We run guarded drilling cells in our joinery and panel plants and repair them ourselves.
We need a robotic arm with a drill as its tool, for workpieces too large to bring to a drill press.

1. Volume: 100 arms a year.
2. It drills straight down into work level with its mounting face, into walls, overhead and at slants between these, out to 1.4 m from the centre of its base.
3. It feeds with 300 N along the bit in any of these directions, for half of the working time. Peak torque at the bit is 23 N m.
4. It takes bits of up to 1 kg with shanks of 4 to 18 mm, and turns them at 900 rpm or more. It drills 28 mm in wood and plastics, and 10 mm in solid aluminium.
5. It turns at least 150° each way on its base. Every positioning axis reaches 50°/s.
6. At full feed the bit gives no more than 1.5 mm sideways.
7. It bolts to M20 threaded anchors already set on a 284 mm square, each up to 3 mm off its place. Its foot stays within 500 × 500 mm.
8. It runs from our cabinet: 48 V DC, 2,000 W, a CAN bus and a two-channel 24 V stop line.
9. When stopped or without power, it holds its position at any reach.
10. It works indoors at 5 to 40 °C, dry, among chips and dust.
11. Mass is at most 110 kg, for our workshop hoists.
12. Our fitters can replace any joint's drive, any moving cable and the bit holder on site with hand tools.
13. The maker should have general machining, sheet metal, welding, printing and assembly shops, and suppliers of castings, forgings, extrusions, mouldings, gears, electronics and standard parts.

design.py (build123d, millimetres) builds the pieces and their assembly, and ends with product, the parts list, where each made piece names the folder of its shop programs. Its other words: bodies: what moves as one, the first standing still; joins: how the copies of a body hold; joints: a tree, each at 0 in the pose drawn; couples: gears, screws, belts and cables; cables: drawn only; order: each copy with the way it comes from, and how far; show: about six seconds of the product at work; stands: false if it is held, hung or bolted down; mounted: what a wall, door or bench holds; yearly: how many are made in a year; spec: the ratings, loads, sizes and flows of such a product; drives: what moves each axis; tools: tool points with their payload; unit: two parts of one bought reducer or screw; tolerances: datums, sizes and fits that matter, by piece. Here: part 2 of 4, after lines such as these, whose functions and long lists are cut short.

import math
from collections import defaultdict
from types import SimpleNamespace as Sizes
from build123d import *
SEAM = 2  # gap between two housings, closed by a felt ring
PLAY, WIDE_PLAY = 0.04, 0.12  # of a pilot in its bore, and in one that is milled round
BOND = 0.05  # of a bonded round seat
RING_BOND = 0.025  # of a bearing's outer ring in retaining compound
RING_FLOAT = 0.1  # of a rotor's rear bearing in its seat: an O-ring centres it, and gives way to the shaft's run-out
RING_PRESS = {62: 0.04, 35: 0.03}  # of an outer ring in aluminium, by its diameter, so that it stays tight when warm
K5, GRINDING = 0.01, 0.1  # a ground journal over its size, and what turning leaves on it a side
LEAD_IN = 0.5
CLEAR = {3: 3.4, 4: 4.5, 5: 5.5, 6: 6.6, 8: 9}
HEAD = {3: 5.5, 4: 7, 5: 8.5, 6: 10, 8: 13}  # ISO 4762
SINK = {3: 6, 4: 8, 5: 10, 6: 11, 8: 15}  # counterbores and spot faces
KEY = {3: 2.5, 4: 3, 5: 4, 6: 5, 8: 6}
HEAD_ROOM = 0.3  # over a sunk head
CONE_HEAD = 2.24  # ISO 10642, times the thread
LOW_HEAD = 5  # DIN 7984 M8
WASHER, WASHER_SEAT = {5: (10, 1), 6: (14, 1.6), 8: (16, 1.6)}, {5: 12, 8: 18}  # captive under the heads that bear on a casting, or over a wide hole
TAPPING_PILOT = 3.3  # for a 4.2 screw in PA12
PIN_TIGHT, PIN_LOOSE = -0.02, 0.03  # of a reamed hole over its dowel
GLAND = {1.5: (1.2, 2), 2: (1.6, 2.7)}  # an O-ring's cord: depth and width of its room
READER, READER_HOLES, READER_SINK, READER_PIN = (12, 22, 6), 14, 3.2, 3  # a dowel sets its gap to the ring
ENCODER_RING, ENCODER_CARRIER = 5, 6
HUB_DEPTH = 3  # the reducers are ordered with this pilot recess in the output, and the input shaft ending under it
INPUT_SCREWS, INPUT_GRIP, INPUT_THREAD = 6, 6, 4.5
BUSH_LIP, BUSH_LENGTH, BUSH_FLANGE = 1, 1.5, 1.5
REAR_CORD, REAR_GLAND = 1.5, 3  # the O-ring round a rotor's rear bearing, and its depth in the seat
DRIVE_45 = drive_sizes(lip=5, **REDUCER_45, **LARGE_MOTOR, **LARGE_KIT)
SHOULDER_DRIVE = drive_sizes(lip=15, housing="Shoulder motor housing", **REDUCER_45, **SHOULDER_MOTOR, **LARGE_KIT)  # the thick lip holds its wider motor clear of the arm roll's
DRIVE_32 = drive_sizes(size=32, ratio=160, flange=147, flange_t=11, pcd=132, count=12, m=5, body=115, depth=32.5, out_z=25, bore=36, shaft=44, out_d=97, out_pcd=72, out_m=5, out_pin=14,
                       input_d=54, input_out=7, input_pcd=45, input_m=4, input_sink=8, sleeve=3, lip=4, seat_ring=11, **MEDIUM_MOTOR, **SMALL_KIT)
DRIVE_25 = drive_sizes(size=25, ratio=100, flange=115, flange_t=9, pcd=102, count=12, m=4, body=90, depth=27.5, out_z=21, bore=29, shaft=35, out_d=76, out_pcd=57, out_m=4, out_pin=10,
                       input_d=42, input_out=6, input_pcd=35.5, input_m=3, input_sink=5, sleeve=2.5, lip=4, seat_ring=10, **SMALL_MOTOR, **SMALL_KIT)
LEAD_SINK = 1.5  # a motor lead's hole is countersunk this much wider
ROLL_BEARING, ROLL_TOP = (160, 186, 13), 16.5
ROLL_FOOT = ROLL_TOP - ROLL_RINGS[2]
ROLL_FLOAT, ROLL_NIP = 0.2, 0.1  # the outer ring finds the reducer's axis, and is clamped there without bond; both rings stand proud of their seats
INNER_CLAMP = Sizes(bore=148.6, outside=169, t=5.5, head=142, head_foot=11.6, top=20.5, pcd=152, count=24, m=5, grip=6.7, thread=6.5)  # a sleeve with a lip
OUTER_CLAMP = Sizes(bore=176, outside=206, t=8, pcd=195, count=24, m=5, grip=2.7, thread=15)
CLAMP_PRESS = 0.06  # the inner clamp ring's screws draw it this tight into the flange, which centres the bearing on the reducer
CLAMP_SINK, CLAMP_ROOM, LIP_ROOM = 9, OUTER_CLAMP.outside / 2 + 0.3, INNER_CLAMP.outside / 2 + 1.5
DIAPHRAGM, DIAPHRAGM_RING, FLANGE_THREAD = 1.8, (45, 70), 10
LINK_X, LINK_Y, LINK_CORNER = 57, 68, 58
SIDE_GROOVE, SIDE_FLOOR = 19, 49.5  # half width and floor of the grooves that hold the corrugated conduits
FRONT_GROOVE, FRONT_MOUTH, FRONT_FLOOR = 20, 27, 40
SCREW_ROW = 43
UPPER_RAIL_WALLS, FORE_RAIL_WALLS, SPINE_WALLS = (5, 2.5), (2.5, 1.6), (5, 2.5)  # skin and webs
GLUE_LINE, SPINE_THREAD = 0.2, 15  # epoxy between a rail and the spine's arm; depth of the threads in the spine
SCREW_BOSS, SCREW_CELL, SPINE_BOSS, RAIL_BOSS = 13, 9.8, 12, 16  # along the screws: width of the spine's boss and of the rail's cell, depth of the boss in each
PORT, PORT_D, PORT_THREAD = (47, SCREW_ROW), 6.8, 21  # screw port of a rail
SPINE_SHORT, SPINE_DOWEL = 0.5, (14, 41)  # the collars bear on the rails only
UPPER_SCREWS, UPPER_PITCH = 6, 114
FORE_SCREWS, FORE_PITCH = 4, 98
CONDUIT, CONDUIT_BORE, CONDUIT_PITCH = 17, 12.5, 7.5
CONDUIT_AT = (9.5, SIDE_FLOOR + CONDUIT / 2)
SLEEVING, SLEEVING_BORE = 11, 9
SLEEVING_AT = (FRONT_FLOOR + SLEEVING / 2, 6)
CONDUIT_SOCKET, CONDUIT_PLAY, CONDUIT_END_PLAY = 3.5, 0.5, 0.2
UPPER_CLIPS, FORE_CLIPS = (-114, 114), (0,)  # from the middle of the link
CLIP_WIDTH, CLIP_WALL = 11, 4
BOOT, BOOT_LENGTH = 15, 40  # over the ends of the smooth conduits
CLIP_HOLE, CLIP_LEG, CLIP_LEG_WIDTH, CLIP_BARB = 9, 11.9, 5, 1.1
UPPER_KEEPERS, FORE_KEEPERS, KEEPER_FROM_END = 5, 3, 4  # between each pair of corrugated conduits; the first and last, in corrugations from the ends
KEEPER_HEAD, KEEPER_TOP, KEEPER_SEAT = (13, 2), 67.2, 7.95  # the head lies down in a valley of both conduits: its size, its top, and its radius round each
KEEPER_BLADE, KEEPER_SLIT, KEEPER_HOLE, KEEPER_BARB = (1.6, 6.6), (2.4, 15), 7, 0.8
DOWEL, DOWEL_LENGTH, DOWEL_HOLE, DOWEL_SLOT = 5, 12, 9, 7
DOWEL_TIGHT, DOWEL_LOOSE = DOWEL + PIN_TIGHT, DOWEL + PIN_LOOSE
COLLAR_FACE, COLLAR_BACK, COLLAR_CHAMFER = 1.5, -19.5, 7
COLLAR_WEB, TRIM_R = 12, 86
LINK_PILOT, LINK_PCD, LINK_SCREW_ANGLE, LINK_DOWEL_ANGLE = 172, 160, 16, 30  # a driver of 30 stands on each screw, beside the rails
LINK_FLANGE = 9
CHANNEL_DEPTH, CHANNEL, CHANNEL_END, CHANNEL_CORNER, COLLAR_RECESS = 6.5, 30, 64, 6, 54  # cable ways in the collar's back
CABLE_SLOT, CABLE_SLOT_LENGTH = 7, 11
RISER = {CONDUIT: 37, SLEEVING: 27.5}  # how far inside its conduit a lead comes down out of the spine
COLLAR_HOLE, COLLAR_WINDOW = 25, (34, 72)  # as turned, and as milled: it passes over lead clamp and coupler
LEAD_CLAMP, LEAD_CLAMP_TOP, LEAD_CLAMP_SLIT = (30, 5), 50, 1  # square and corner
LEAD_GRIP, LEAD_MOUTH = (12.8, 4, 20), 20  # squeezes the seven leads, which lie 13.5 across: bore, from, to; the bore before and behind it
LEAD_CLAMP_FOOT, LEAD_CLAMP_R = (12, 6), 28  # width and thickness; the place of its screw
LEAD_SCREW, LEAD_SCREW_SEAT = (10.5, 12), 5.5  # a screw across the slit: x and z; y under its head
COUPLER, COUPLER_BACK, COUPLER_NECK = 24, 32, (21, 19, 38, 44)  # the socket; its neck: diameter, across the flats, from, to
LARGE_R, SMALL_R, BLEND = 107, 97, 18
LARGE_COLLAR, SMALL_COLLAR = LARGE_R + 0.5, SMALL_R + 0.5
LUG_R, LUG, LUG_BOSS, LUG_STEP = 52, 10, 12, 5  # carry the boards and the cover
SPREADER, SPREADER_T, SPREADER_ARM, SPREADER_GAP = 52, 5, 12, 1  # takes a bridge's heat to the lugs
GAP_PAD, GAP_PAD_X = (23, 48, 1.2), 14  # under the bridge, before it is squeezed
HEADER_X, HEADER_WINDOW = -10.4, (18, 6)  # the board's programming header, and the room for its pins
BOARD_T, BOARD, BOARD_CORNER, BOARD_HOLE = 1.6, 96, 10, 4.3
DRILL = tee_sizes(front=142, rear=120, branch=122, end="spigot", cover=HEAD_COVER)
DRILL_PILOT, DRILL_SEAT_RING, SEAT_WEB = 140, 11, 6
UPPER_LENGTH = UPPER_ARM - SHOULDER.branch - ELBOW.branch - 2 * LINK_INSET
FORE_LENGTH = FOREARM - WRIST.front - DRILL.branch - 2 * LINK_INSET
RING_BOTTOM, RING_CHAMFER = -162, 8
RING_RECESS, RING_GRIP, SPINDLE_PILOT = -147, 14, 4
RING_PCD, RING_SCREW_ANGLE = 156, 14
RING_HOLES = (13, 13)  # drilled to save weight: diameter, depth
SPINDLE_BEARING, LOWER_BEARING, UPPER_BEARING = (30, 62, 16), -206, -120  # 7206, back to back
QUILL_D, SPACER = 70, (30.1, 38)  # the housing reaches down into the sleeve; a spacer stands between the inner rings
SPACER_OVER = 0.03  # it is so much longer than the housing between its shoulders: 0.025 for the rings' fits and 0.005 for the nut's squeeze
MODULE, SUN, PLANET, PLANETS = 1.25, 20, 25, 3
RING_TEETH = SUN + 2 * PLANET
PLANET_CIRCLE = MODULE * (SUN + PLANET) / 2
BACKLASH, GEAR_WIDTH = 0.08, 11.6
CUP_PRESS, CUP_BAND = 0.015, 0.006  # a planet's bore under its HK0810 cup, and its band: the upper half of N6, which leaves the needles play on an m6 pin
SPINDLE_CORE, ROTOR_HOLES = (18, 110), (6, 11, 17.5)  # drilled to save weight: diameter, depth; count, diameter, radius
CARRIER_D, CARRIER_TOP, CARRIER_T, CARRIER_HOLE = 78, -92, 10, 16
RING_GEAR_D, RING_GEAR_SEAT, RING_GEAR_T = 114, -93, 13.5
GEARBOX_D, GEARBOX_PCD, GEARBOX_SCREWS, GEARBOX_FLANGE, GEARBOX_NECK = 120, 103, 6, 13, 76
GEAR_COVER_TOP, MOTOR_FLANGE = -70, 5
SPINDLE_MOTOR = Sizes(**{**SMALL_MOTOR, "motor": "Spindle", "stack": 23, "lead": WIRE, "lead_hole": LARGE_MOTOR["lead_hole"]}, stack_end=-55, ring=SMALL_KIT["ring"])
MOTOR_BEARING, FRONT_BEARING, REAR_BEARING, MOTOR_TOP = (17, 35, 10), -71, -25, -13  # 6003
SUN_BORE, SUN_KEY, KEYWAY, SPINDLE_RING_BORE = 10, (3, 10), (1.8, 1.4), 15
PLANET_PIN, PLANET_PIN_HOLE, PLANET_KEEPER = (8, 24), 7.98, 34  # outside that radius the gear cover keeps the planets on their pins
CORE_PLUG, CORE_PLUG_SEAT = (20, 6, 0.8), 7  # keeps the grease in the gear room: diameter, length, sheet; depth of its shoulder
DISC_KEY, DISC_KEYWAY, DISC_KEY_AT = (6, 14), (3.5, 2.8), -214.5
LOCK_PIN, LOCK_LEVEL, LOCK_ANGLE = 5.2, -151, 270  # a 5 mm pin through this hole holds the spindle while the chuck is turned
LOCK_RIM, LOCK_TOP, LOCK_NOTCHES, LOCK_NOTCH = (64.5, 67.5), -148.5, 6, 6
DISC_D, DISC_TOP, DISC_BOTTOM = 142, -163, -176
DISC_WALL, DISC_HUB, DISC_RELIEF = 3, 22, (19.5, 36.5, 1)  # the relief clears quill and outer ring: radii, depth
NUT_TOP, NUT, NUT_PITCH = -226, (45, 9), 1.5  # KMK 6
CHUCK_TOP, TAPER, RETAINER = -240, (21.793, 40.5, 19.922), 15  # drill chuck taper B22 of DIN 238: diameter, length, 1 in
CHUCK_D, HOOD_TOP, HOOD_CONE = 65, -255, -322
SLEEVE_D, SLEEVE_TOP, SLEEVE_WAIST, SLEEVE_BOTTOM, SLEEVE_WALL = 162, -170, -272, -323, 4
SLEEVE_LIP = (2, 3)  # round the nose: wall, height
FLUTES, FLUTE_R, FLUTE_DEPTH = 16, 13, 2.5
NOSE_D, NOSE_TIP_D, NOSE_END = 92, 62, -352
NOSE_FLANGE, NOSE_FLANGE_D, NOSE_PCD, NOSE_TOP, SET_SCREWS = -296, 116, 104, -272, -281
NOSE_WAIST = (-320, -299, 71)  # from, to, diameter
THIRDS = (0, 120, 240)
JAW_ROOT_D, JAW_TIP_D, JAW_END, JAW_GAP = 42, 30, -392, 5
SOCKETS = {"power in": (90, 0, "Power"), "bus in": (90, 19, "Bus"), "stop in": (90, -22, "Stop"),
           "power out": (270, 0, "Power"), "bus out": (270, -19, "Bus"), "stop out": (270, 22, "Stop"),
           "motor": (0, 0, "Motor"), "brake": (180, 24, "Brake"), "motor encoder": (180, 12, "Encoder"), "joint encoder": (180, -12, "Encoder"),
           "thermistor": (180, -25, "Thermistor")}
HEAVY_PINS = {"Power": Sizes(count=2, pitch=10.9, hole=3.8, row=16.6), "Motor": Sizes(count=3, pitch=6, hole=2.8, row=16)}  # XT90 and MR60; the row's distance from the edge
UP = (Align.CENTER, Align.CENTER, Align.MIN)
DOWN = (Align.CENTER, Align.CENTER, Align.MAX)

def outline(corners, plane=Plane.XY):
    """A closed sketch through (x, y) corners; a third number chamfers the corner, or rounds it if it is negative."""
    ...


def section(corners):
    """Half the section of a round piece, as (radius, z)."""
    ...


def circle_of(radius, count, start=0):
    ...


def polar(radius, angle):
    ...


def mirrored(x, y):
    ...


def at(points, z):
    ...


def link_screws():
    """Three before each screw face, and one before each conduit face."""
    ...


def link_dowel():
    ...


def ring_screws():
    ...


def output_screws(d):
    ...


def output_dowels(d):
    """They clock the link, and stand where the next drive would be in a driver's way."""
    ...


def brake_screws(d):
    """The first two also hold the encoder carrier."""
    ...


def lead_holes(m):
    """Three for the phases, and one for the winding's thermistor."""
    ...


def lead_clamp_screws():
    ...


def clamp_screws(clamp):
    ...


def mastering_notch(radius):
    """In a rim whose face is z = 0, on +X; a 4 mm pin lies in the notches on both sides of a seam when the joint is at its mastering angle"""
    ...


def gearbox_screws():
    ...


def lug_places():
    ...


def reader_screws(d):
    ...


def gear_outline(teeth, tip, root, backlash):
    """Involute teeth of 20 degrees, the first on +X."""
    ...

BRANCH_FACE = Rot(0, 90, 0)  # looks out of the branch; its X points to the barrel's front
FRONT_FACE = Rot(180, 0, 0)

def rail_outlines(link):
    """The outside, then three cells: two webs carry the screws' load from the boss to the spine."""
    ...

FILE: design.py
def spine_outlines():
    def all_round(quarter):
        half = quarter + [(-x, y, r) for x, y, r in quarter[::-1]]
        return half + [(-x, -y, r) for x, y, r in half]
    (skin, web), boss, low = SPINE_WALLS, SIDE_GROOVE - SPINE_BOSS, SIDE_FLOOR - SCREW_BOSS
    outer = [(FRONT_FLOOR, FRONT_GROOVE, -1), (SIDE_GROOVE, FRONT_GROOVE, -0.5), (SIDE_GROOVE, SIDE_FLOOR, -1)]
    void = [(FRONT_FLOOR - skin, FRONT_GROOVE - web, -1), (SIDE_GROOVE - web, FRONT_GROOVE - web, -2), (SIDE_GROOVE - web, low, -1), (boss, low, -2), (boss, SIDE_FLOOR - skin, -1)]
    return all_round(outer), all_round(void)


def spine_dowels():
    return [(SPINE_DOWEL[0], side * SPINE_DOWEL[1]) for side in (1, -1)]


UPPER_LINK = Sizes(name="Upper arm", length=UPPER_LENGTH, screws=UPPER_SCREWS, pitch=UPPER_PITCH, clips=UPPER_CLIPS, keepers=UPPER_KEEPERS, walls=UPPER_RAIL_WALLS)
FORE_LINK = Sizes(name="Forearm", length=FORE_LENGTH, screws=FORE_SCREWS, pitch=FORE_PITCH, clips=FORE_CLIPS, keepers=FORE_KEEPERS, walls=FORE_RAIL_WALLS)


def screw_stations(link):
    return [link.length / 2 + (k - (link.screws - 1) / 2) * link.pitch for k in range(link.screws)]


def corrugations(link):
    """A conduit's length, and how many it has."""
    length = link.length + 2 * (CONDUIT_SOCKET - CONDUIT_END_PLAY)
    return length, round(length / CONDUIT_PITCH)


def keeper_frames(link):
    """In valleys of the conduits, on the floor of both side grooves, looking out."""
    length, count = corrugations(link)
    valleys = [KEEPER_FROM_END + round(k * (count - 2 * KEEPER_FROM_END) / (link.keepers - 1)) for k in range(link.keepers)]
    return [[Rot(0, 0, side) * Pos(0, SIDE_FLOOR, (link.length - length) / 2 + k * length / count) * Rot(-90, 0, 0) for k in valleys] for side in (0, 180)]


def rail(link):
    outer, *cells = rail_outlines(link)
    with BuildPart() as bar:
        extrude(outline(outer), link.length)
        for cell in cells:
            extrude(outline(cell), link.length, mode=Mode.SUBTRACT)
        with Locations(PORT):
            Cylinder(PORT_D / 2, link.length, align=UP, mode=Mode.SUBTRACT)
            Cylinder(8 / 2, PORT_THREAD, align=UP, mode=Mode.SUBTRACT)
        with Locations((*PORT, link.length)):
            Cylinder(8 / 2, PORT_THREAD, align=DOWN, mode=Mode.SUBTRACT)
        with Locations([Pos(LINK_X, SCREW_ROW, z) * Rot(0, 90, 0) for z in screw_stations(link)]):
            Hole(CLEAR[8] / 2, LINK_X)
    return bar.part


def spine(link):
    outer, void = spine_outlines()
    with BuildPart() as bar:
        extrude(outline(outer, Plane.XY.offset(SPINE_SHORT)), link.length - 2 * SPINE_SHORT)
        extrude(outline(void), link.length, mode=Mode.SUBTRACT)
        with Locations([Pos(0, y, z) * Rot(0, 90, 0) for z in screw_stations(link) for y in (SCREW_ROW, -SCREW_ROW)]):
            Cylinder(PORT_D / 2, 2 * SIDE_GROOVE, mode=Mode.SUBTRACT)
            with Locations((0, 0, SIDE_GROOVE), (0, 0, -SIDE_GROOVE)):
                Cylinder(8 / 2, 2 * SPINE_THREAD, mode=Mode.SUBTRACT)
        with Locations(at(spine_dowels(), 0) + at(spine_dowels(), link.length)):
            Cylinder(DOWEL_TIGHT / 2, 2 * DOWEL_HOLE, mode=Mode.SUBTRACT)
        with Locations([Pos(-FRONT_FLOOR, y, link.length / 2 + z) * Rot(0, 90, 0) for z in link.clips for y in (CLIP_LEG, -CLIP_LEG)]):
            Cylinder(CLIP_HOLE / 2, 2 * SPINE_WALLS[0] + 2, mode=Mode.SUBTRACT)
        with Locations(*keeper_frames(link)):
            Cylinder(KEEPER_HOLE / 2, SPINE_WALLS[0] + 1, align=DOWN, mode=Mode.SUBTRACT)
    return bar.part


def make_upper_arm_rail():
    return rail(UPPER_LINK)


def make_forearm_rail():
    return rail(FORE_LINK)


def make_upper_arm_spine():
    return spine(UPPER_LINK)


def make_forearm_spine():
    return spine(FORE_LINK)


def make_conduit_clip():
    """Stands on z = 0; its legs snap into the spine."""
    inner, top = SLEEVING_AT[1] + SLEEVING / 2 + 0.1, SLEEVING + 0.1
    outer, catch = inner + CLIP_WALL, -SPINE_WALLS[0] - 0.4
    with BuildPart() as clip:
        with BuildSketch(Plane.YZ):
            RectangleRounded(2 * outer, 2 * (top + CLIP_WALL), SLEEVING / 2 + CLIP_WALL)
            RectangleRounded(2 * inner, 2 * top, SLEEVING / 2, mode=Mode.SUBTRACT)
            split(bisect_by=Plane.XZ, keep=Keep.BOTTOM)
        extrude(amount=CLIP_WIDTH / 2, both=True)
        for side in (1, -1):
            leg = [(inner, 0), (inner, catch - 4), (outer - 0.8, catch - 4), (outer + CLIP_BARB, catch - 0.7), (outer + CLIP_BARB, catch), (outer, catch), (outer, 0)]
            extrude(outline([(side * y, z) for y, z in leg], Plane.YZ), CLIP_LEG_WIDTH / 2, both=True)
    return clip.part


def make_conduit_keeper():
    """Goes down between two corrugated conduits and snaps into the spine, whose face is z = 0. Its head holds them in their groove and at their length"""
    (thick, wide), (slit, slit_top), top, catch = KEEPER_BLADE, KEEPER_SLIT, KEEPER_TOP - SIDE_FLOOR, -SPINE_WALLS[0] - 0.3
    tip, barb = catch - 4, wide / 2 + KEEPER_BARB
    prong = [(slit / 2, tip + slit_top), (slit / 2, tip), (wide / 2 - 0.6, tip), (barb, catch - 0.7), (barb, catch), (wide / 2, catch), (wide / 2, top - 2), (KEEPER_HEAD[1] / 2, top)]
    with BuildPart() as keeper:
        extrude(outline(prong + [(-y, z) for y, z in prong[::-1]], Plane.YZ), thick / 2, both=True)
        with BuildSketch(Plane.XZ):
            with Locations((0, top)):
                Rectangle(KEEPER_HEAD[0], top - CONDUIT / 2, align=(Align.CENTER, Align.MAX))
            with Locations((CONDUIT_AT[0], CONDUIT / 2), (-CONDUIT_AT[0], CONDUIT / 2)):
                Circle(KEEPER_SEAT, mode=Mode.SUBTRACT)
        extrude(amount=KEEPER_HEAD[1] / 2, both=True)
    return keeper.part


def make_conduit_boot():
    """Stands on a collar, in the link's coordinates."""
    (x, y), inner = SLEEVING_AT, SLEEVING + 0.2
    with BuildPart() as boot:
        with BuildSketch():
            for size, mode in ((BOOT, Mode.ADD), (inner, Mode.SUBTRACT)):
                with Locations((-x, y), (-x, -y)):
                    Circle(size / 2, mode=mode)
                with Locations((-x, 0)):
                    Rectangle(BOOT, 2 * y + size, align=(Align.MIN, Align.CENTER), mode=mode)
            with Locations((-x, 0)):
                Rectangle(SLEEVING / 2, 2 * y, mode=Mode.SUBTRACT)
            Rectangle(2 * FRONT_FLOOR, 2 * LINK_Y, mode=Mode.SUBTRACT)
        extrude(amount=BOOT_LENGTH)
    return boot.part


def conduit(link):
    length, count = corrugations(link)
    step, crest = length / count, CONDUIT / 2
    with BuildPart() as tube:
        with BuildSketch(Plane.XZ):
            with BuildLine():
                for k in range(count):
                    ThreePointArc((crest - 1.3, k * step), (crest, (k + 0.5) * step), (crest - 1.3, (k + 1) * step))
                Polyline((crest - 1.3, length), (CONDUIT_BORE / 2, length), (CONDUIT_BORE / 2, 0), (crest - 1.3, 0))
            make_face()
        revolve(axis=Axis.Z)
    return tube.part


def sleeving(link):
    return plain_ring(SLEEVING_BORE, SLEEVING, 0, link.length + 2 * (CONDUIT_SOCKET - CONDUIT_END_PLAY))


def collar_section(r):
    bore = LINK_PILOT / 2
    return section([(COLLAR_HOLE / 2, 0), (COLLAR_HOLE / 2, CHANNEL_DEPTH - COLLAR_WEB), (COLLAR_RECESS, CHANNEL_DEPTH - COLLAR_WEB),
                    (COLLAR_RECESS, -COLLAR_WEB, LEAD_IN), (bore, -COLLAR_WEB), (bore, COLLAR_BACK, LEAD_IN), (r, COLLAR_BACK, 1),
                    (r, COLLAR_FACE, COLLAR_CHAMFER), (TRIM_R, COLLAR_FACE), (TRIM_R, 0)])


def conduit_places():
    """Each conduit's place, its diameter, and the way from there to the collar's middle."""
    return [((x, y), CONDUIT, (0, -math.copysign(1, y))) for x, y in mirrored(*CONDUIT_AT)] + [((-SLEEVING_AT[0], s * SLEEVING_AT[1]), SLEEVING, (1, 0)) for s in (1, -1)]


def cable_slots():
    """Under each conduit; that of a smooth one runs on into the window."""
    runs = {CONDUIT: (-1, CABLE_SLOT_LENGTH - 1), SLEEVING: (-1, RISER[SLEEVING] + CABLE_SLOT / 2)}
    return [[(x + dx * run, y + dy * run) for run in runs[size]] for (x, y), size, (dx, dy) in conduit_places()]


COLLAR_MARK = Pos(0, 0, COLLAR_BACK) * FRONT_FACE


def collar(r):
    with BuildPart() as disc:
        revolve(collar_section(r), Axis.Z)
        with Locations(link_screws()):  # under the trim
            CounterBoreHole(CLEAR[6] / 2, SINK[6] / 2, 6 + HEAD_ROOM, COLLAR_WEB)
        with Locations(link_dowel(), spine_dowels()[0]):
            Hole(DOWEL_LOOSE / 2, COLLAR_WEB)
        with Locations([Pos(x, y, -COLLAR_WEB) * FRONT_FACE for x, y in mirrored(*PORT)]):
            CounterBoreHole(CLEAR[8] / 2, SINK[8] / 2, LOW_HEAD + HEAD_ROOM, COLLAR_WEB)
        with BuildSketch(Plane.XY.offset(-COLLAR_WEB)):  # cable ways
            RectangleRounded(CHANNEL, 2 * CHANNEL_END, CHANNEL_CORNER)
        extrude(amount=CHANNEL_DEPTH, mode=Mode.SUBTRACT)
        for place, size, _ in conduit_places():
            with Locations(place):
                Cylinder((size + CONDUIT_PLAY) / 2, CONDUIT_SOCKET, align=DOWN, mode=Mode.SUBTRACT)
        with BuildSketch():
            RectangleRounded(*COLLAR_WINDOW, CHANNEL_CORNER)
            for start, end in cable_slots():
                SlotCenterPoint([(a + b) / 2 for a, b in zip(start, end)], end, CABLE_SLOT)
            with Locations(spine_dowels()[1]):  # the spine's second dowel only stops it turning
                SlotOverall(DOWEL_SLOT, DOWEL_LOOSE, rotation=90)
        extrude(amount=-COLLAR_WEB, mode=Mode.SUBTRACT)
        add(COLLAR_MARK * mastering_notch(r), mode=Mode.SUBTRACT)
    return disc.part


def make_large_collar():
    return collar(LARGE_COLLAR)


def make_small_collar():
    return collar(SMALL_COLLAR)


def trim_outline():
    """Half a disc that lies round the link and hides the collar's screws."""
    gap, rim = 0.3, TRIM_R - 0.2
    with BuildSketch() as sketch:
        Circle(rim)
        with Locations((0.1, 0)):
            Rectangle(2 * rim, 3 * rim, align=(Align.MAX, Align.CENTER), mode=Mode.SUBTRACT)
        half = [(0, LINK_Y + gap), (SIDE_GROOVE, LINK_Y + gap), (LINK_X + gap, LINK_CORNER + gap)]
        Polygon(*[(x, -y) for x, y in half], *half[::-1], align=None, mode=Mode.SUBTRACT)
    return sketch.sketch


def make_collar_trim():
    with BuildPart() as trim:
        extrude(trim_outline(), COLLAR_FACE)
    return trim.part


def link_flange_section(d):
    """On the arm roll a skirt centres the inner clamp ring, and stands on the bearing."""
    rim, skirt, socket, shoulder = LINK_PILOT / 2 - WIDE_PLAY / 2, DIAPHRAGM_RING[1], (ROLL_BEARING[0] - PLAY - CLAMP_PRESS) / 2, INNER_CLAMP.outside / 2
    floor, foot = INNER_CLAMP.top + ROLL_NIP - d.out_z, ROLL_TOP - d.out_z
    edge = [(skirt, 0, -1), (skirt, floor, 0.3), (socket, floor), (socket, foot, 0.3), (shoulder, foot), (rim, foot + 2)] if d is DRIVE_32 else [(rim, 0, LEAD_IN)]
    return section([(d.hub / 2, 0, LEAD_IN), *edge, (rim, LINK_FLANGE, LEAD_IN), (d.hub / 2, LINK_FLANGE, LEAD_IN)])


def flange_windows(d):
    """Lightening holes between the two rings of screws: diameter and places."""
    inner, outer = d.out_pcd / 2 + 10, LINK_PCD / 2 - 10
    return 2 * round((outer - inner) / 2), circle_of((inner + outer) / 2, 8, 22.5)


def link_flange(d):
    """Carries a link on a reducer's output; z = 0 is the output's face"""
    with BuildPart() as flange:
        revolve(link_flange_section(d), Axis.Z)
        with Locations(at(output_screws(d), LINK_FLANGE)):
            CounterBoreHole(CLEAR[d.out_m] / 2, SINK[d.out_m] / 2, d.out_m + HEAD_ROOM)
        with Locations(output_dowels(d)):
            Hole((d.out_m + PIN_TIGHT) / 2)
        with Locations(at(link_screws(), LINK_FLANGE)):
            Hole(6 / 2, FLANGE_THREAD)
        with Locations((*link_dowel(), LINK_FLANGE)):
            Hole(DOWEL_TIGHT / 2, DOWEL_HOLE)
        with Locations(lead_clamp_screws()):
            Hole(4 / 2)
    return flange.part


INNER_CLAMP_SEAT = INNER_CLAMP.top + INNER_CLAMP.grip - DRIVE_32.out_z  # under the heads of its screws, in the flange's coordinates

def make_upper_arm_flange():
    with BuildPart() as flange:
        add(link_flange(DRIVE_32))
        with BuildSketch(Plane.XY.offset(DIAPHRAGM)):
            Circle(DIAPHRAGM_RING[1])
            Circle(DIAPHRAGM_RING[0], mode=Mode.SUBTRACT)
        extrude(amount=LINK_FLANGE, mode=Mode.SUBTRACT)
        with Locations(at(clamp_screws(INNER_CLAMP), LINK_FLANGE)):
            CounterBoreHole(CLEAR[INNER_CLAMP.m] / 2, CLAMP_SINK / 2, LINK_FLANGE - INNER_CLAMP_SEAT)
    return flange.part


def make_forearm_flange():
    size, places = flange_windows(DRIVE_25)
    with BuildPart() as flange:
        add(link_flange(DRIVE_25))
        with Locations(places):
            Hole(size / 2)
    return flange.part


def clamp_outline(clamp):
    with BuildSketch() as sketch:
        Circle(clamp.outside / 2)
        Circle(clamp.bore / 2, mode=Mode.SUBTRACT)
    return sketch.sketch


def inner_clamp_section():
    c, seat, foot = INNER_CLAMP, (ROLL_BEARING[0] - PLAY) / 2, ROLL_FOOT - INNER_CLAMP.t
    return section([(c.bore / 2, foot, LEAD_IN), (c.outside / 2, foot, LEAD_IN), (c.outside / 2, ROLL_FOOT, 0.3), (seat, ROLL_FOOT), (seat, c.top, LEAD_IN),
                    (c.head / 2, c.top, 0.3), (c.head / 2, c.head_foot), (c.bore / 2, c.head_foot)])


def make_inner_clamp_ring():
    """Reaches through the arm roll's bearing, and draws it up against the flange"""
    with BuildPart() as ring:
        revolve(inner_clamp_section(), Axis.Z)
        with Locations(at(clamp_screws(INNER_CLAMP), INNER_CLAMP.top)):
            Hole(INNER_CLAMP.m / 2, INNER_CLAMP.thread)
    return ring.part


def make_outer_clamp_ring():
    """Holds the arm roll's bearing in the shoulder"""
    with BuildPart() as ring:
        extrude(clamp_outline(OUTER_CLAMP), OUTER_CLAMP.t)
        with Locations(at(clamp_screws(OUTER_CLAMP), OUTER_CLAMP.t)):
            CounterBoreHole(CLEAR[OUTER_CLAMP.m] / 2, CLAMP_SINK / 2, OUTER_CLAMP.t - OUTER_CLAMP.grip)
    return ring.part


def coupler_neck(play=0):
    with BuildSketch(Plane.XY.offset(COUPLER_NECK[2] + play)) as neck:
        Circle(COUPLER_NECK[0] / 2 + play)
        Rectangle(COUPLER_NECK[1] + 2 * play, COUPLER, mode=Mode.INTERSECT)
    return neck.sketch


def make_lead_clamp():
    """Two of these are screwed together and onto a roll joint's flange. They squeeze the leads where the twist ends"""
    (side, corner), (grip, low, high), (wide, thick), (x, z), (*_, neck_foot, neck_top) = LEAD_CLAMP, LEAD_GRIP, LEAD_CLAMP_FOOT, LEAD_SCREW, COUPLER_NECK
    foot, mouth, seat, flare, play = -COLLAR_WEB, LEAD_MOUTH / 2, COUPLER / 2, 8, 0.2
    with BuildPart() as half:
        with BuildSketch(Plane.XY.offset(foot)):
            RectangleRounded(side, side, corner)
        extrude(amount=LEAD_CLAMP_TOP - foot)
        with BuildSketch(Plane.XY.offset(foot)):
            SlotCenterToCenter(2 * LEAD_CLAMP_R, wide, rotation=90)
            with Locations(lead_clamp_screws()):
                Circle(CLEAR[4] / 2, mode=Mode.SUBTRACT)
        extrude(amount=thick)
        revolve(section([(0, foot), (mouth, foot), (mouth, low - flare), (grip / 2, low, -8), (grip / 2, high, -8), (mouth, high + flare), (mouth, COUPLER_BACK - play),
                         (seat, COUPLER_BACK - play), (seat, neck_foot + play), (0, neck_foot + play)]), Axis.Z, mode=Mode.SUBTRACT)
        extrude(coupler_neck(play), neck_top - neck_foot, mode=Mode.SUBTRACT)
        with Locations((0, 0, neck_top - play)):
            Cylinder(seat, LEAD_CLAMP_TOP, align=UP, mode=Mode.SUBTRACT)
        split(bisect_by=Plane.XZ.offset(-LEAD_CLAMP_SLIT / 2), keep=Keep.BOTTOM)
        with Locations(Pos(x, side / 2, z) * Rot(-90, 0, 0)):
            CounterBoreHole(CLEAR[4] / 2, SINK[5] / 2, side / 2 - LEAD_SCREW_SEAT, side / 2)
        with Locations(Pos(-x, 0, z) * Rot(90, 0, 0)):
            Hole(TAPPING_PILOT / 2, side / 2 - 2.5)
    return half.part


# ================================================================ the made pieces of a joint drive, in the drive's coordinates
def rear_gland(d):
    """The O-ring's groove in the rear bearing's seat: the radius of its floor, and its two flanks."""
    depth, width = GLAND[REAR_CORD]
    return d.bearing[1] / 2 + depth, d.wall_top - REAR_GLAND - width / 2, d.wall_top - REAR_GLAND + width / 2


def motor_housing_section(d):
    stator, coils, pilot, boss = d.stator / 2 + BOND / 2, d.stator / 2 - d.rim + 1, d.pilot / 2 - WIDE_PLAY / 2, d.bearing[1] / 2 + 3
    outer, step, seat = min(d.stator / 2 + 3.5, pilot - 1), -d.depth - 1, (d.bearing[1] + RING_FLOAT) / 2
    (groove, low, high), knee = rear_gland(d), [3] if d is DRIVE_45 else []  # the chamfer clears the floor in the column
    return section([(d.body / 2, 0, LEAD_IN), (d.flange / 2, 0, LEAD_IN), (d.flange / 2, -d.lip, LEAD_IN), (pilot, -d.lip), (pilot, -d.lip - d.seat_ring), (pilot - 0.5, -d.lip - d.seat_ring - 1.5),
                    (pilot - 0.5, step - 3.5, *knee), (outer, step - 4), (outer, d.stack_end - 2), (coils + 2.7, d.stack_end - 4), (coils + 2.7, d.wall_end, d.rear_chamfer), (boss, d.wall_end),
                    (boss, d.boss_end, LEAD_IN), (d.bearing[1] / 2 - 2, d.boss_end), (d.bearing[1] / 2 - 2, d.bearing_end - 0.3), (seat, d.bearing_end - 0.3),
                    (seat, low), (groove, low), (groove, high), (seat, high), (seat, d.wall_top, LEAD_IN), (coils, d.wall_top, 2), (coils, d.stack_end), (stator, d.stack_end), (stator, step, LEAD_IN), (d.body / 2, step)])


def motor_housing(d):
    """Clamped under the reducer's flange; holds stator, rear bearing and brake"""
    with BuildPart() as can:
        revolve(motor_housing_section(d), Axis.Z)
        with Locations(circle_of(d.pcd / 2, d.count)):
            Hole(CLEAR[d.m] / 2, d.lip)
        with Locations(at(brake_screws(d), d.wall_top)):
            Cylinder(d.brake_m / 2, d.wall, align=DOWN, mode=Mode.SUBTRACT)
        with Locations([Pos(x, y, d.wall_end) * FRONT_FACE for x, y in lead_holes(d)]):
            CounterSinkHole(d.lead_hole / 2, (d.lead_hole + LEAD_SINK) / 2, d.wall + 2, 90)
    return can.part


def rotor_shaft_section(d, stock=0):
    seat, socket, shoulder = d.rotor_bore / 2 - BOND / 2, (d.input_d + PLAY) / 2, d.bearing[0] / 2 + 1.5
    journal = (d.bearing[0] + K5) / 2 + stock
    return section([(d.shaft_bore / 2, d.input_end, LEAD_IN), (socket, d.input_end), (socket, d.rotor_head, LEAD_IN), (seat + 2.5, d.rotor_head, LEAD_IN), (seat + 2.5, d.rotor_top), (seat, d.rotor_top),
                    (seat, d.rotor_end, LEAD_IN), (shoulder, d.rotor_end), (shoulder, d.wall_top), (journal, d.wall_top), (journal, d.bearing_end + 0.2, 0.3 + stock),
                    (d.seat / 2, d.bearing_end + 0.2), (d.seat / 2, d.shaft_end, LEAD_IN), (d.shaft_bore / 2, d.shaft_end, LEAD_IN)])


def rotor_shaft(d):
    """Centred on the reducer's input and screwed to it; two flats drive the brake's hub"""
    with BuildPart() as shaft:
        revolve(rotor_shaft_section(d), Axis.Z)
        with Locations(at(circle_of(d.input_pcd / 2, INPUT_SCREWS), d.input_end - INPUT_GRIP)):
            Cylinder(CLEAR[d.input_m] / 2, INPUT_GRIP, align=UP, mode=Mode.SUBTRACT)
            Cylinder(d.input_sink / 2, d.input_end - INPUT_GRIP - d.wall_top, align=DOWN, mode=Mode.SUBTRACT)
        with Locations([(0, side * (d.flats / 2 + 2), d.bearing_end + 0.2) for side in (1, -1)]):
            Box(d.seat, 4, d.bearing_end - d.shaft_end + 1, align=DOWN, mode=Mode.SUBTRACT)
    return shaft.part


def output_shaft_section(d):
    hub, top, journal = d.hub / 2 - PLAY / 2, d.out_z + HUB_DEPTH, (d.tube_bearing[0] + K5) / 2
    return section([(d.tube_bore / 2, top, 2.5), (hub, top, LEAD_IN), (hub, d.out_z - HUB_DEPTH, LEAD_IN), (d.tube / 2, d.out_z - HUB_DEPTH), (d.tube / 2, d.shaft_end - 1),
                    (d.ring_seat / 2, d.shaft_end - 1), (d.ring_seat / 2, d.carrier_top), (journal, d.carrier_top), (journal, d.tube_end, 0.3), (d.tube_bore / 2, d.tube_end, 0.3)])


def output_shaft(d):
    """Brings the joint's angle back to its encoder, beside which it runs in a bearing, and keeps the cables off the spinning bore"""
    with BuildPart() as tube:
        revolve(output_shaft_section(d), Axis.Z)
    return tube.part


def cable_bush(d):
    """Sits in the encoder carrier, whose back is z = 0, and keeps the pull of the twisting leads off the output shaft"""
    bore, seat = d.tube_bore / 2 - BUSH_LIP, d.tube_bearing[1] / 2 - 0.1
    with BuildPart() as bush:
        revolve(section([(bore, -BUSH_FLANGE, -2), (seat + 1.1, -BUSH_FLANGE), (seat + 1.1, 0), (seat, 0), (seat, BUSH_LENGTH, 0.3), (bore, BUSH_LENGTH, -0.5)]), Axis.Z)
    return bush.part


def carrier_outline(d, bore):
    (x, y), rim, edge = brake_screws(d)[0], d.tube_bearing[1] / 2 + 3, SINK[d.brake_m] / 2 + 1.5
    back = min(x - edge, -d.reader_r - 5)
    half = [(0, rim), (x + edge, y + edge, -edge), (back, y + edge, -edge)]
    with BuildSketch() as sketch:
        Circle(rim)
        add(outline(half + [(u, -v, *size) for u, v, *size in half[::-1]]))
        Circle(bore / 2, mode=Mode.SUBTRACT)
    return sketch.sketch


def encoder_carrier(d):
    """On two spacers behind the brake. It finds its place on the output shaft's bearing before its screws are tightened, and a dowel places both readers from there"""
    with BuildPart() as plate:
        extrude(carrier_outline(d, d.tube_bearing[1] + RING_BOND), ENCODER_CARRIER)
        with Locations([Pos(x, y) * FRONT_FACE for x, y in brake_screws(d)[:2]]):
            CounterBoreHole(CLEAR[d.brake_m] / 2, SINK[d.brake_m] / 2, d.post_sink, ENCODER_CARRIER)
        with Locations(reader_screws(d)):
            Hole(3 / 2)
        with Locations((-d.reader_r, 0)):
            Hole((READER_PIN + PIN_TIGHT) / 2)
    return plate.part


def make_motor_housing_45():
    return motor_housing(DRIVE_45)


def make_shoulder_motor_housing():
    return motor_housing(SHOULDER_DRIVE)


def make_motor_housing_32():
    return motor_housing(DRIVE_32)


def make_motor_housing_25():
    return motor_housing(DRIVE_25)


def make_rotor_shaft_45():
    return rotor_shaft(DRIVE_45)


def make_rotor_shaft_32():
    return rotor_shaft(DRIVE_32)


def make_rotor_shaft_25():
    return rotor_shaft(DRIVE_25)


def make_output_shaft_45():
    return output_shaft(DRIVE_45)


def make_output_shaft_32():
    return output_shaft(DRIVE_32)


def make_output_shaft_25():
    return output_shaft(DRIVE_25)


def make_large_cable_bush():
    return cable_bush(DRIVE_45)


def make_small_cable_bush():
    return cable_bush(DRIVE_32)


def make_large_encoder_carrier():
    return encoder_carrier(DRIVE_45)


def make_small_encoder_carrier():
    return encoder_carrier(DRIVE_32)


def heavy_pins(socket):
    """Where the pins of a power or motor socket pass through the board."""
    side, along, kind = SOCKETS[socket]
    pins = HEAVY_PINS[kind]
    return [tuple((Rot(0, 0, side) * Pos(BOARD / 2 - pins.row, along + (k - (pins.count - 1) / 2) * pins.pitch)).position)[:2] for k in range(pins.count)]


def make_drive_board():
    """48 V servo drive for one motor, its thermistor, its brake and two encoders"""
    with BuildPart() as board:
        with BuildSketch():
            RectangleRounded(BOARD, BOARD, BOARD_CORNER)
            with Locations(lug_places()):
                Circle(BOARD_HOLE / 2, mode=Mode.SUBTRACT)
            for socket, (*_, kind) in SOCKETS.items():
                if kind in HEAVY_PINS:
                    with Locations(heavy_pins(socket)):
                        Circle(HEAVY_PINS[kind].hole / 2, mode=Mode.SUBTRACT)
        extrude(amount=BOARD_T)
    return board.part


def spreader_outline():
    with BuildSketch() as sketch:
        Rectangle(SPREADER, SPREADER)
        for angle in (45, -45):
            SlotCenterToCenter(2 * LUG_R, SPREADER_ARM, rotation=angle)
        fillet([v for v in sketch.vertices() if max(abs(v.X), abs(v.Y)) < SPREADER / 2 + 1], 3)
        with Locations(lug_places()):
            Circle(CLEAR[4] / 2, mode=Mode.SUBTRACT)
        with Locations((HEADER_X, 0)):
            SlotOverall(*HEADER_WINDOW, rotation=90, mode=Mode.SUBTRACT)
    return sketch.sketch


SPREADER_PADS = LUG_R - LUG_BOSS / 2 + 1  # outside this radius the arms touch the board


def make_heat_spreader():
    """Between a board and its lugs. A bridge loses 13 W at 24 A; with 3 K/W through vias, pad, arms and lugs it stays 40 K over the casting"""
    with BuildPart() as plate:
        extrude(spreader_outline(), SPREADER_T)
        with Locations((0, 0, SPREADER_T)):
            Cylinder(SPREADER_PADS, SPREADER_GAP, align=DOWN, mode=Mode.SUBTRACT)
    return plate.part


# ================================================================ drill head, in the drill housing's coordinates
def spindle_housing_section():
    seat, bore, lip = -DRILL.front, (SPINDLE_BEARING[1] - RING_PRESS[SPINDLE_BEARING[1]]) / 2, SPINDLE_BEARING[1] / 2 - 3
    pilot, under, lower_top = DRILL_PILOT / 2 - WIDE_PLAY / 2, RING_GEAR_SEAT - GEARBOX_FLANGE, LOWER_BEARING + SPINDLE_BEARING[2]
    well = UPPER_BEARING + SPINDLE_BEARING[2] + 1
    return section([(bore, LOWER_BEARING, LEAD_IN), (QUILL_D / 2, LOWER_BEARING, LEAD_IN), (QUILL_D / 2, RING_BOTTOM), (SMALL_R, RING_BOTTOM, RING_CHAMFER), (SMALL_R, seat - SEAM, 1),
                    (LINK_PILOT / 2, seat - SEAM), (LINK_PILOT / 2, seat, LEAD_IN), (pilot, seat), (pilot, seat + SPINDLE_PILOT, LEAD_IN), (GEARBOX_NECK / 2, seat + SPINDLE_PILOT), (GEARBOX_NECK / 2, under),
                    (GEARBOX_D / 2, under), (GEARBOX_D / 2, RING_GEAR_SEAT + 3, LEAD_IN), (RING_GEAR_D / 2, RING_GEAR_SEAT + 3, LEAD_IN), (RING_GEAR_D / 2, RING_GEAR_SEAT),
                    (CARRIER_D / 2 + 1.5, RING_GEAR_SEAT), (CARRIER_D / 2 + 1.5, well + 0.3), (bore, well + 0.3, LEAD_IN), (bore, UPPER_BEARING), (lip, UPPER_BEARING), (lip, lower_top), (bore, lower_top)])


def ring_holes():
    return [polar(RING_PCD / 2, side + angle) for side in range(0, 360, 90) for angle in (0, 27, 39, 51, 63) if side + angle != LOCK_ANGLE]


RING_HOLLOW = (QUILL_D / 2 + 0.5, DISC_D / 2 - 2)  # takes the disc's rim


def make_spindle_housing():
    """Its rim is the ring at the foot of the drill head."""
    with BuildPart() as nose:
        revolve(spindle_housing_section(), Axis.Z)
        with BuildSketch(Plane.XY.offset(RING_BOTTOM)):
            Circle(RING_HOLLOW[1])
            Circle(RING_HOLLOW[0], mode=Mode.SUBTRACT)
        extrude(amount=RING_RECESS - RING_BOTTOM, mode=Mode.SUBTRACT)
        with Locations(at(ring_screws(), -DRILL.front - RING_GRIP)):
            Cylinder(CLEAR[6] / 2, RING_GRIP, align=UP, mode=Mode.SUBTRACT)
            Cylinder(SINK[6] / 2, RING_GRIP, align=DOWN, mode=Mode.SUBTRACT)
        with Locations(at(ring_holes(), -DRILL.front)):
            Cylinder(RING_HOLES[0] / 2, RING_HOLES[1], align=DOWN, mode=Mode.SUBTRACT)
        with Locations(at(gearbox_screws(), RING_GEAR_SEAT)):
            Cylinder(5 / 2, GEARBOX_FLANGE, align=DOWN, mode=Mode.SUBTRACT)
        with Locations(Rot(0, 0, LOCK_ANGLE) * Pos(SMALL_R, 0, LOCK_LEVEL) * BRANCH_FACE):
            Cylinder(LOCK_PIN / 2, SMALL_R - LOCK_RIM[0], align=DOWN, mode=Mode.SUBTRACT)
    return nose.part


NUT_THREAD = (NUT_TOP + 1, NUT_TOP - NUT[1] - 1)
RELIEF, RELIEF_DEPTH = 3, 1.2
SPINDLE_END = CHUCK_TOP - TAPER[1]
WAIST = (SPINDLE_BEARING[0] - 0.2, LOWER_BEARING + SPINDLE_BEARING[2] + 2, UPPER_BEARING - 2)  # lets the upper bearing pass: diameter, from, to


def taper_radius(z):
    return (TAPER[0] + (z - CHUCK_TOP) / TAPER[2]) / 2


def spindle_section(stock=0):
    nut, shoulder = SPINDLE_BEARING[0] / 2, UPPER_BEARING + SPINDLE_BEARING[2]
    journal, core, floor = nut + K5 / 2 + stock, SPINDLE_CORE[0] / 2, CARRIER_TOP - SPINDLE_CORE[1]
    waist = [] if stock else [(journal, WAIST[2]), (WAIST[0] / 2, WAIST[2]), (WAIST[0] / 2, WAIST[1]), (journal, WAIST[1])]
    return section([(0, floor - 0.6 * core), (core, floor), (core, CARRIER_TOP), (CARRIER_D / 2, CARRIER_TOP, LEAD_IN), (CARRIER_D / 2, CARRIER_TOP - CARRIER_T, LEAD_IN), (nut + 4, CARRIER_TOP - CARRIER_T), (nut + 4, shoulder), (journal, shoulder),
                    *waist, (journal, NUT_THREAD[0] + RELIEF), (nut - RELIEF_DEPTH, NUT_THREAD[0] + RELIEF), (nut - RELIEF_DEPTH, NUT_THREAD[0]), (nut, NUT_THREAD[0]), (nut, NUT_THREAD[1], 1),
                    (taper_radius(NUT_THREAD[1]) + stock, NUT_THREAD[1]), (taper_radius(SPINDLE_END) + stock, SPINDLE_END, 1 + stock), (0, SPINDLE_END)])


def make_spindle():
    """Its head is the planet carrier; M30 x 1.5 for the lock nut, and a ground B22 taper for the chuck"""
    with BuildPart() as shaft:
        revolve(spindle_section(), Axis.Z)
        with Locations(at(circle_of(PLANET_CIRCLE, PLANETS), CARRIER_TOP)):
            Hole(PLANET_PIN_HOLE / 2, CARRIER_T)
        with Locations(at(circle_of(PLANET_CIRCLE, PLANETS, 60), CARRIER_TOP)):
            Hole(CARRIER_HOLE / 2, CARRIER_T)
        with Locations((0, 0, CARRIER_TOP)):
            Hole(CORE_PLUG[0] / 2, CORE_PLUG_SEAT)
        with Locations((0, 0, SPINDLE_END)):
            Cylinder(6 / 2, RETAINER, align=UP, mode=Mode.SUBTRACT)
        with BuildSketch(Plane.YZ.offset(SPINDLE_BEARING[0] / 2 - DISC_KEYWAY[0])):  # keyway for DIN 6885 A 6 x 6 x 14
            with Locations((0, DISC_KEY_AT)):
                SlotOverall(DISC_KEY[1], DISC_KEY[0], rotation=90)
        extrude(amount=DISC_KEY[0], mode=Mode.SUBTRACT)
    return shaft.part


SPACER_LENGTH = UPPER_BEARING - LOWER_BEARING - SPINDLE_BEARING[2] + SPACER_OVER


def bearing_spacer_section(stock=0):
    bore, outside, foot, top, edge = SPACER[0] / 2, SPACER[1] / 2, -stock, SPACER_LENGTH + stock, 0.3 + stock
    return section([(bore, foot, edge), (outside, foot, edge), (outside, top, edge), (bore, top, edge)])


def make_bearing_spacer():
    """Steel, ground to the measured housing; the lock nut is drawn to 40 N m (7 kN) on it. The pair then has 0.1 kN of preload cold, 0.6 kN at +20 K and 1.3 kN at +40 K"""
    with BuildPart() as tube:
        revolve(bearing_spacer_section(), Axis.Z)
    return tube.part


def spur_gear(teeth, bore):
    with BuildPart() as gear:
        extrude(gear_outline(teeth, MODULE * (teeth / 2 + 1), MODULE * (teeth / 2 - 1.25), BACKLASH), GEAR_WIDTH)
        Hole(bore / 2)
    return gear.part


def make_planet_gear():
    return spur_gear(PLANET, NEEDLE_BEARING_OD - CUP_PRESS)


def make_sun_gear():
    """Pressed on the rotor shaft and keyed"""
    with BuildPart() as gear:
        add(spur_gear(SUN, SUN_BORE))
        Box(SUN_BORE / 2 + KEYWAY[1], SUN_KEY[0] + PLAY, GEAR_WIDTH, align=(Align.MIN, Align.CENTER, Align.MIN), mode=Mode.SUBTRACT)
    return gear.part


RING_TIP = MODULE * (RING_TEETH / 2 - 0.8)  # stubbed, to clear the planets' roots


def ring_gaps():
    return gear_outline(RING_TEETH, MODULE * (RING_TEETH / 2 + 1.25), RING_TIP, -BACKLASH)


def ring_gear_section(bore):
    rim = RING_GEAR_D / 2 - PLAY  # it finds its place on the planets before the screws clamp it
    return section([(bore / 2, 0), (rim, 0, LEAD_IN), (rim, RING_GEAR_T, LEAD_IN), (bore / 2, RING_GEAR_T)])


def make_ring_gear():
    with BuildPart() as gear:
        revolve(ring_gear_section(CARRIER_D), Axis.Z)
        extrude(ring_gaps(), RING_GEAR_T, mode=Mode.SUBTRACT)
        with Locations(gearbox_screws()):
            Hole(CLEAR[5] / 2)
    return gear.part


def gear_cover_section():
    seat, bore, pilot = RING_GEAR_SEAT + RING_GEAR_T, (MOTOR_BEARING[1] - RING_PRESS[MOTOR_BEARING[1]]) / 2, SPINDLE_MOTOR.stator / 2
    top = FRONT_BEARING + MOTOR_BEARING[2]
    return section([(bore - 2, FRONT_BEARING - 2), (PLANET_KEEPER, FRONT_BEARING - 2), (PLANET_KEEPER, seat), (RING_GEAR_D / 2, seat), (RING_GEAR_D / 2, seat - 3, LEAD_IN), (GEARBOX_D / 2, seat - 3, LEAD_IN),
                    (GEARBOX_D / 2, GEAR_COVER_TOP, LEAD_IN), (pilot, GEAR_COVER_TOP), (pilot, GEAR_COVER_TOP + 3, LEAD_IN), (bore + 4, GEAR_COVER_TOP + 3), (bore + 4, top, LEAD_IN),
                    (bore, top, LEAD_IN), (bore, FRONT_BEARING), (bore - 2, FRONT_BEARING)])


def make_gear_cover():
    """Shuts the gear room and carries the motor's front bearing"""
    with BuildPart() as shield:
        revolve(gear_cover_section(), Axis.Z)
        with Locations(gearbox_screws()):
            Hole(CLEAR[5] / 2, -RING_GEAR_SEAT)
    return shield.part


def spindle_motor_housing_section():
    m, bore = SPINDLE_MOTOR, (MOTOR_BEARING[1] + RING_BOND) / 2
    stator, coils, top, lip = m.stator / 2 + BOND / 2, m.stator / 2 - m.rim + 1, m.stack_end + m.stack, REAR_BEARING + MOTOR_BEARING[2] + 0.2
    return section([(stator, GEAR_COVER_TOP, LEAD_IN), (GEARBOX_D / 2, GEAR_COVER_TOP, LEAD_IN), (GEARBOX_D / 2, GEAR_COVER_TOP + MOTOR_FLANGE, LEAD_IN), (stator + 3, GEAR_COVER_TOP + MOTOR_FLANGE),
                    (stator + 3, MOTOR_TOP, 3), (bore - 2, MOTOR_TOP), (bore - 2, lip), (bore, lip), (bore, REAR_BEARING, LEAD_IN), (coils, REAR_BEARING), (coils, top), (stator, top)])


SPINDLE_READER = Sizes(reader_r=DRIVE_32.reader_r)


def make_spindle_motor_housing():
    with BuildPart() as can:
        revolve(spindle_motor_housing_section(), Axis.Z)
        with Locations(gearbox_screws()):
            Hole(CLEAR[5] / 2, -RING_GEAR_SEAT)
        with Locations(at(reader_screws(SPINDLE_READER), MOTOR_TOP)):
            Hole(3 / 2, MOTOR_TOP - REAR_BEARING)
        with Locations((-SPINDLE_READER.reader_r, 0, MOTOR_TOP)):
            Hole((READER_PIN + PIN_TIGHT) / 2, MOTOR_TOP - REAR_BEARING)
        with Locations(at(lead_holes(SPINDLE_MOTOR), MOTOR_TOP)):
            CounterSinkHole(SPINDLE_MOTOR.lead_hole / 2, (SPINDLE_MOTOR.lead_hole + LEAD_SINK) / 2, MOTOR_TOP - REAR_BEARING, 90)
    return can.part


SUN_FOOT = CARRIER_TOP + 0.6
SUN_KEY_AT = SUN_FOOT + GEAR_WIDTH / 2


def spindle_rotor_shaft_section(stock=0):
    m, bore = SPINDLE_MOTOR, MOTOR_BEARING[0] / 2
    journal, stub = bore + K5 / 2 + stock, SUN_BORE / 2 + K5 + stock
    seat, foot, top, front = m.rotor_bore / 2 - BOND / 2, m.stack_end - 2, m.stack_end + m.stack + 2, FRONT_BEARING + MOTOR_BEARING[2]
    return section([(0, SUN_FOOT), (stub, SUN_FOOT, 0.3 + stock), (stub, SUN_FOOT + GEAR_WIDTH), (bore - 1, SUN_FOOT + GEAR_WIDTH), (bore - 1, FRONT_BEARING), (journal, FRONT_BEARING, LEAD_IN + stock), (journal, front),
                    (bore + 2, front), (bore + 2, foot - 1.5), (seat + 2.5, foot - 1.5), (seat + 2.5, foot), (seat, foot), (seat, top, LEAD_IN), (bore + 2, top), (bore + 2, REAR_BEARING),
                    (journal, REAR_BEARING), (journal, MOTOR_TOP + 0.5, LEAD_IN + stock), (SPINDLE_RING_BORE / 2, MOTOR_TOP + 0.5), (SPINDLE_RING_BORE / 2, MOTOR_TOP + READER[2], LEAD_IN), (0, MOTOR_TOP + READER[2])])


def make_spindle_rotor_shaft():
    with BuildPart() as shaft:
        revolve(spindle_rotor_shaft_section(), Axis.Z)
        with PolarLocations(ROTOR_HOLES[2], ROTOR_HOLES[0]):
            Hole(ROTOR_HOLES[1] / 2, -SUN_FOOT)
        with BuildSketch(Plane.YZ.offset(SUN_BORE / 2 - KEYWAY[0])):  # keyway for DIN 6885 A 3 x 3 x 10
            with Locations((0, SUN_KEY_AT)):
                SlotOverall(SUN_KEY[1], SUN_KEY[0], rotation=90)
        extrude(amount=3, mode=Mode.SUBTRACT)
    return shaft.part


def spindle_disc_section():
    bore, floor, foot = (SPINDLE_BEARING[0] + K5 + PLAY) / 2, LOWER_BEARING - DISC_RELIEF[2] - DISC_WALL, DISC_RELIEF[1] + 0.5
    return section([(bore, LOWER_BEARING, LEAD_IN), (foot, LOWER_BEARING), (LOCK_RIM[0], DISC_BOTTOM + 1.5), (LOCK_RIM[0], LOCK_TOP, 0.3), (LOCK_RIM[1], LOCK_TOP, LEAD_IN), (LOCK_RIM[1], DISC_TOP),
                    (DISC_D / 2, DISC_TOP, LEAD_IN), (DISC_D / 2, DISC_BOTTOM, LEAD_IN), (LOCK_RIM[1], DISC_BOTTOM), (foot + 1, floor), (DISC_HUB, floor), (DISC_HUB, NUT_TOP, LEAD_IN), (bore, NUT_TOP, LEAD_IN)])


def make_spindle_disc():
    """The bright neck over the chuck, a bell round the quill: it spaces the lock nut, throws chips off the bearings, steadies the sleeve and takes the locking pin."""
    with BuildPart() as disc:
        revolve(spindle_disc_section(), Axis.Z)
        with BuildSketch(Plane.XY.offset(LOWER_BEARING)):
            Circle(DISC_RELIEF[1])
            Circle(DISC_RELIEF[0], mode=Mode.SUBTRACT)
        extrude(amount=-DISC_RELIEF[2], mode=Mode.SUBTRACT)
        with BuildSketch(Plane.XY.offset(LOCK_TOP)):
            with PolarLocations(LOCK_RIM[1], LOCK_NOTCHES):
                Rectangle(10, LOCK_NOTCH)
        extrude(amount=-LOCK_NOTCH, mode=Mode.SUBTRACT)
        with Locations((0, 0, NUT_TOP)):
            Box(SPINDLE_BEARING[0] / 2 + DISC_KEYWAY[1], DISC_KEY[0] + PLAY, LOWER_BEARING - NUT_TOP, align=(Align.MIN, Align.CENTER, Align.MIN), mode=Mode.SUBTRACT)
    return disc.part


def hood_radius(z):
    """The chuck's cone, which its jaws follow."""
    return JAW_ROOT_D / 2 + 3 + (z - NOSE_END - 2) * (CHUCK_D / 2 - JAW_ROOT_D / 2 - 3) / (HOOD_CONE - NOSE_END - 2)


def chuck_nose_section():
    bore = CHUCK_D / 2 + PLAY
    return section([(JAW_ROOT_D / 2 + 1, NOSE_END), (NOSE_TIP_D / 2, NOSE_END, -2), (NOSE_D / 2, SLEEVE_BOTTOM - 2), (NOSE_D / 2, NOSE_WAIST[0]), (NOSE_WAIST[2] / 2, NOSE_WAIST[0]),
                    (NOSE_WAIST[2] / 2, NOSE_WAIST[1]), (NOSE_D / 2, NOSE_WAIST[1]), (NOSE_D / 2, NOSE_FLANGE), (NOSE_FLANGE_D / 2, NOSE_FLANGE, LEAD_IN),
                    (NOSE_FLANGE_D / 2, NOSE_FLANGE + 4, LEAD_IN), (bore + 8, NOSE_FLANGE + 4), (bore + 8, NOSE_TOP, LEAD_IN), (bore, NOSE_TOP, LEAD_IN), (bore, HOOD_CONE),
                    (hood_radius(NOSE_END + 2) + 0.3, NOSE_END + 2), (JAW_ROOT_D / 2 + 1, NOSE_END + 2)])


def make_chuck_nose():
    """Set screws hold it on the chuck's hood, so that the sleeve opens and shuts the jaws."""
    with BuildPart() as nose:
        revolve(chuck_nose_section(), Axis.Z)
        with Locations(circle_of(NOSE_PCD / 2, 4, 45)):
            Hole(CLEAR[4] / 2, -NOSE_END)
        with Locations([Rot(0, 0, a) * Pos(CHUCK_D / 2 - 1, 0, SET_SCREWS) * BRANCH_FACE for a in THIRDS]):
            Cylinder(6 / 2, 10, align=UP, mode=Mode.SUBTRACT)
    return nose.part

def make_chuck_sleeve():
    r, bore, w, (lip, drop) = SLEEVE_D / 2, NOSE_D / 2 + 0.2, SLEEVE_WALL, SLEEVE_LIP
    with BuildPart() as sleeve:
        revolve(section([(DISC_D / 2 + 0.3, SLEEVE_TOP), (r, SLEEVE_TOP, -3), (r - 2, SLEEVE_WAIST, -60), (r - 8, SLEEVE_WAIST - 29, -35), (r - 27, SLEEVE_BOTTOM, -6),
                         (bore + lip, SLEEVE_BOTTOM), (bore + lip, SLEEVE_BOTTOM - drop, -1), (bore, SLEEVE_BOTTOM - drop), (bore, NOSE_FLANGE), (r - 8 - w, NOSE_FLANGE), (r - 2 - w, SLEEVE_WAIST), (r - 1.5 - w, DISC_BOTTOM - 5), (DISC_D / 2 + 0.3, DISC_BOTTOM)]), Axis.Z)
        with BuildPart(mode=Mode.PRIVATE) as flute:
            revolve(section([(0, SLEEVE_TOP + 1), (FLUTE_R, SLEEVE_TOP + 1), (FLUTE_R, SLEEVE_WAIST - 12, -FLUTE_R + 1), (0, SLEEVE_WAIST - 12)]), Axis.Z)
        with PolarLocations(r - 1 + FLUTE_R - FLUTE_DEPTH, FLUTES):
            add(flute.part, mode=Mode.SUBTRACT)
        with BuildPart(mode=Mode.PRIVATE) as hollow:  # between the screws' bosses
            revolve(section([(bore + w, NOSE_FLANGE), (bore + w, SLEEVE_BOTTOM + w), (r - 29, SLEEVE_BOTTOM + w), (r - 14.5, NOSE_FLANGE - 10), (r - 8 - w, NOSE_FLANGE)]), Axis.Z)
            with Locations(at(circle_of(NOSE_PCD / 2, 4, 45), NOSE_FLANGE)):
                Cylinder(LUG_BOSS / 2, NOSE_FLANGE - SLEEVE_BOTTOM, align=DOWN, mode=Mode.SUBTRACT)
        add(hollow.part, mode=Mode.SUBTRACT)
        with Locations(at(circle_of(NOSE_PCD / 2, 4, 45), NOSE_FLANGE)):  # pilots for 4.2 screws
            Hole(TAPPING_PILOT / 2, 15)
    return sleeve.part


# ================================================================ bought parts, to their outside sizes
def plain_ring(bore, outside, foot, top):
    with BuildPart() as ring:
        revolve(section([(bore / 2, foot), (outside / 2, foot), (outside / 2, top), (bore / 2, top)]), Axis.Z)
    return ring.part


def inner_ring(size):
    return plain_ring(size[0], size[0] + (size[1] - size[0]) * 0.32, 0, size[2])


def outer_ring(size):
    return plain_ring(size[0] + (size[1] - size[0]) * 0.32 + 0.2, size[1], 0, size[2]) - [
        plain_ring(size[0], size[1] - (size[1] - size[0]) * 0.32, z, z + 0.3) for z in (0, size[2] - 0.3)]


def roller_ring(size, outer):
    middle = (size[0] + size[1]) / 2 - 2
    return plain_ring(*((middle + 1, size[1]) if outer else (size[0], middle - 1)), 0, size[2])


def o_ring(bore, cord):
    with BuildPart() as ring:
        Torus((bore + cord) / 2, cord / 2)
    return ring.part


def carrier_spacer(d):
    return plain_ring(d.brake_m + 0.3, 2 * d.brake_m, 0, d.brake_end - d.carrier_top)


def gap_pad():
    with BuildPart() as pad:
        Box(*GAP_PAD, align=UP)
    return pad.part


def screw(corners, key, top, depth):
    with BuildPart() as bolt:
        revolve(section(corners), Axis.Z)
        with BuildSketch(Plane.XY.offset(top)):
            RegularPolygon(key / 2, 6, major_radius=False)
        extrude(amount=-depth, mode=Mode.SUBTRACT)
    return bolt.part


def cap_screw(m, length):
    return screw([(0, -length), (m / 2, -length, m / 10), (m / 2, 0), (HEAD[m] / 2, 0), (HEAD[m] / 2, m, m / 10), (0, m)], KEY[m], m, m / 2)


def washer_screw(m, length):
    washer, t = WASHER[m]
    return screw([(0, t - length), (m / 2, t - length, m / 10), (m / 2, 0), (washer / 2, 0), (washer / 2, t), (HEAD[m] / 2, t), (HEAD[m] / 2, t + m, m / 10), (0, t + m)], KEY[m], t + m, m / 2)


def low_head_screw(m, length):
    return screw([(0, -length), (m / 2, -length, m / 10), (m / 2, 0), (HEAD[m] / 2, 0), (HEAD[m] / 2, LOW_HEAD, m / 10), (0, LOW_HEAD)], 5, LOW_HEAD, 3.8)


def sunk_screw(m, length):
    head = CONE_HEAD * m / 2
    return screw([(0, -length), (m / 2, -length, m / 10), (m / 2, m / 2 - head), (head, 0), (0, 0)], m * 5 / 8, 0, m * 0.4)


def button_screw(m, length):
    head, high = 0.875 * m, 0.55 * m
    return screw([(0, -length), (m / 2, -length, m / 10), (m / 2, 0), (head, 0), (head, 0.6 * high, -0.33 * m), (0.45 * m, high), (0, high)], m * 5 / 8, high, 0.33 * m)
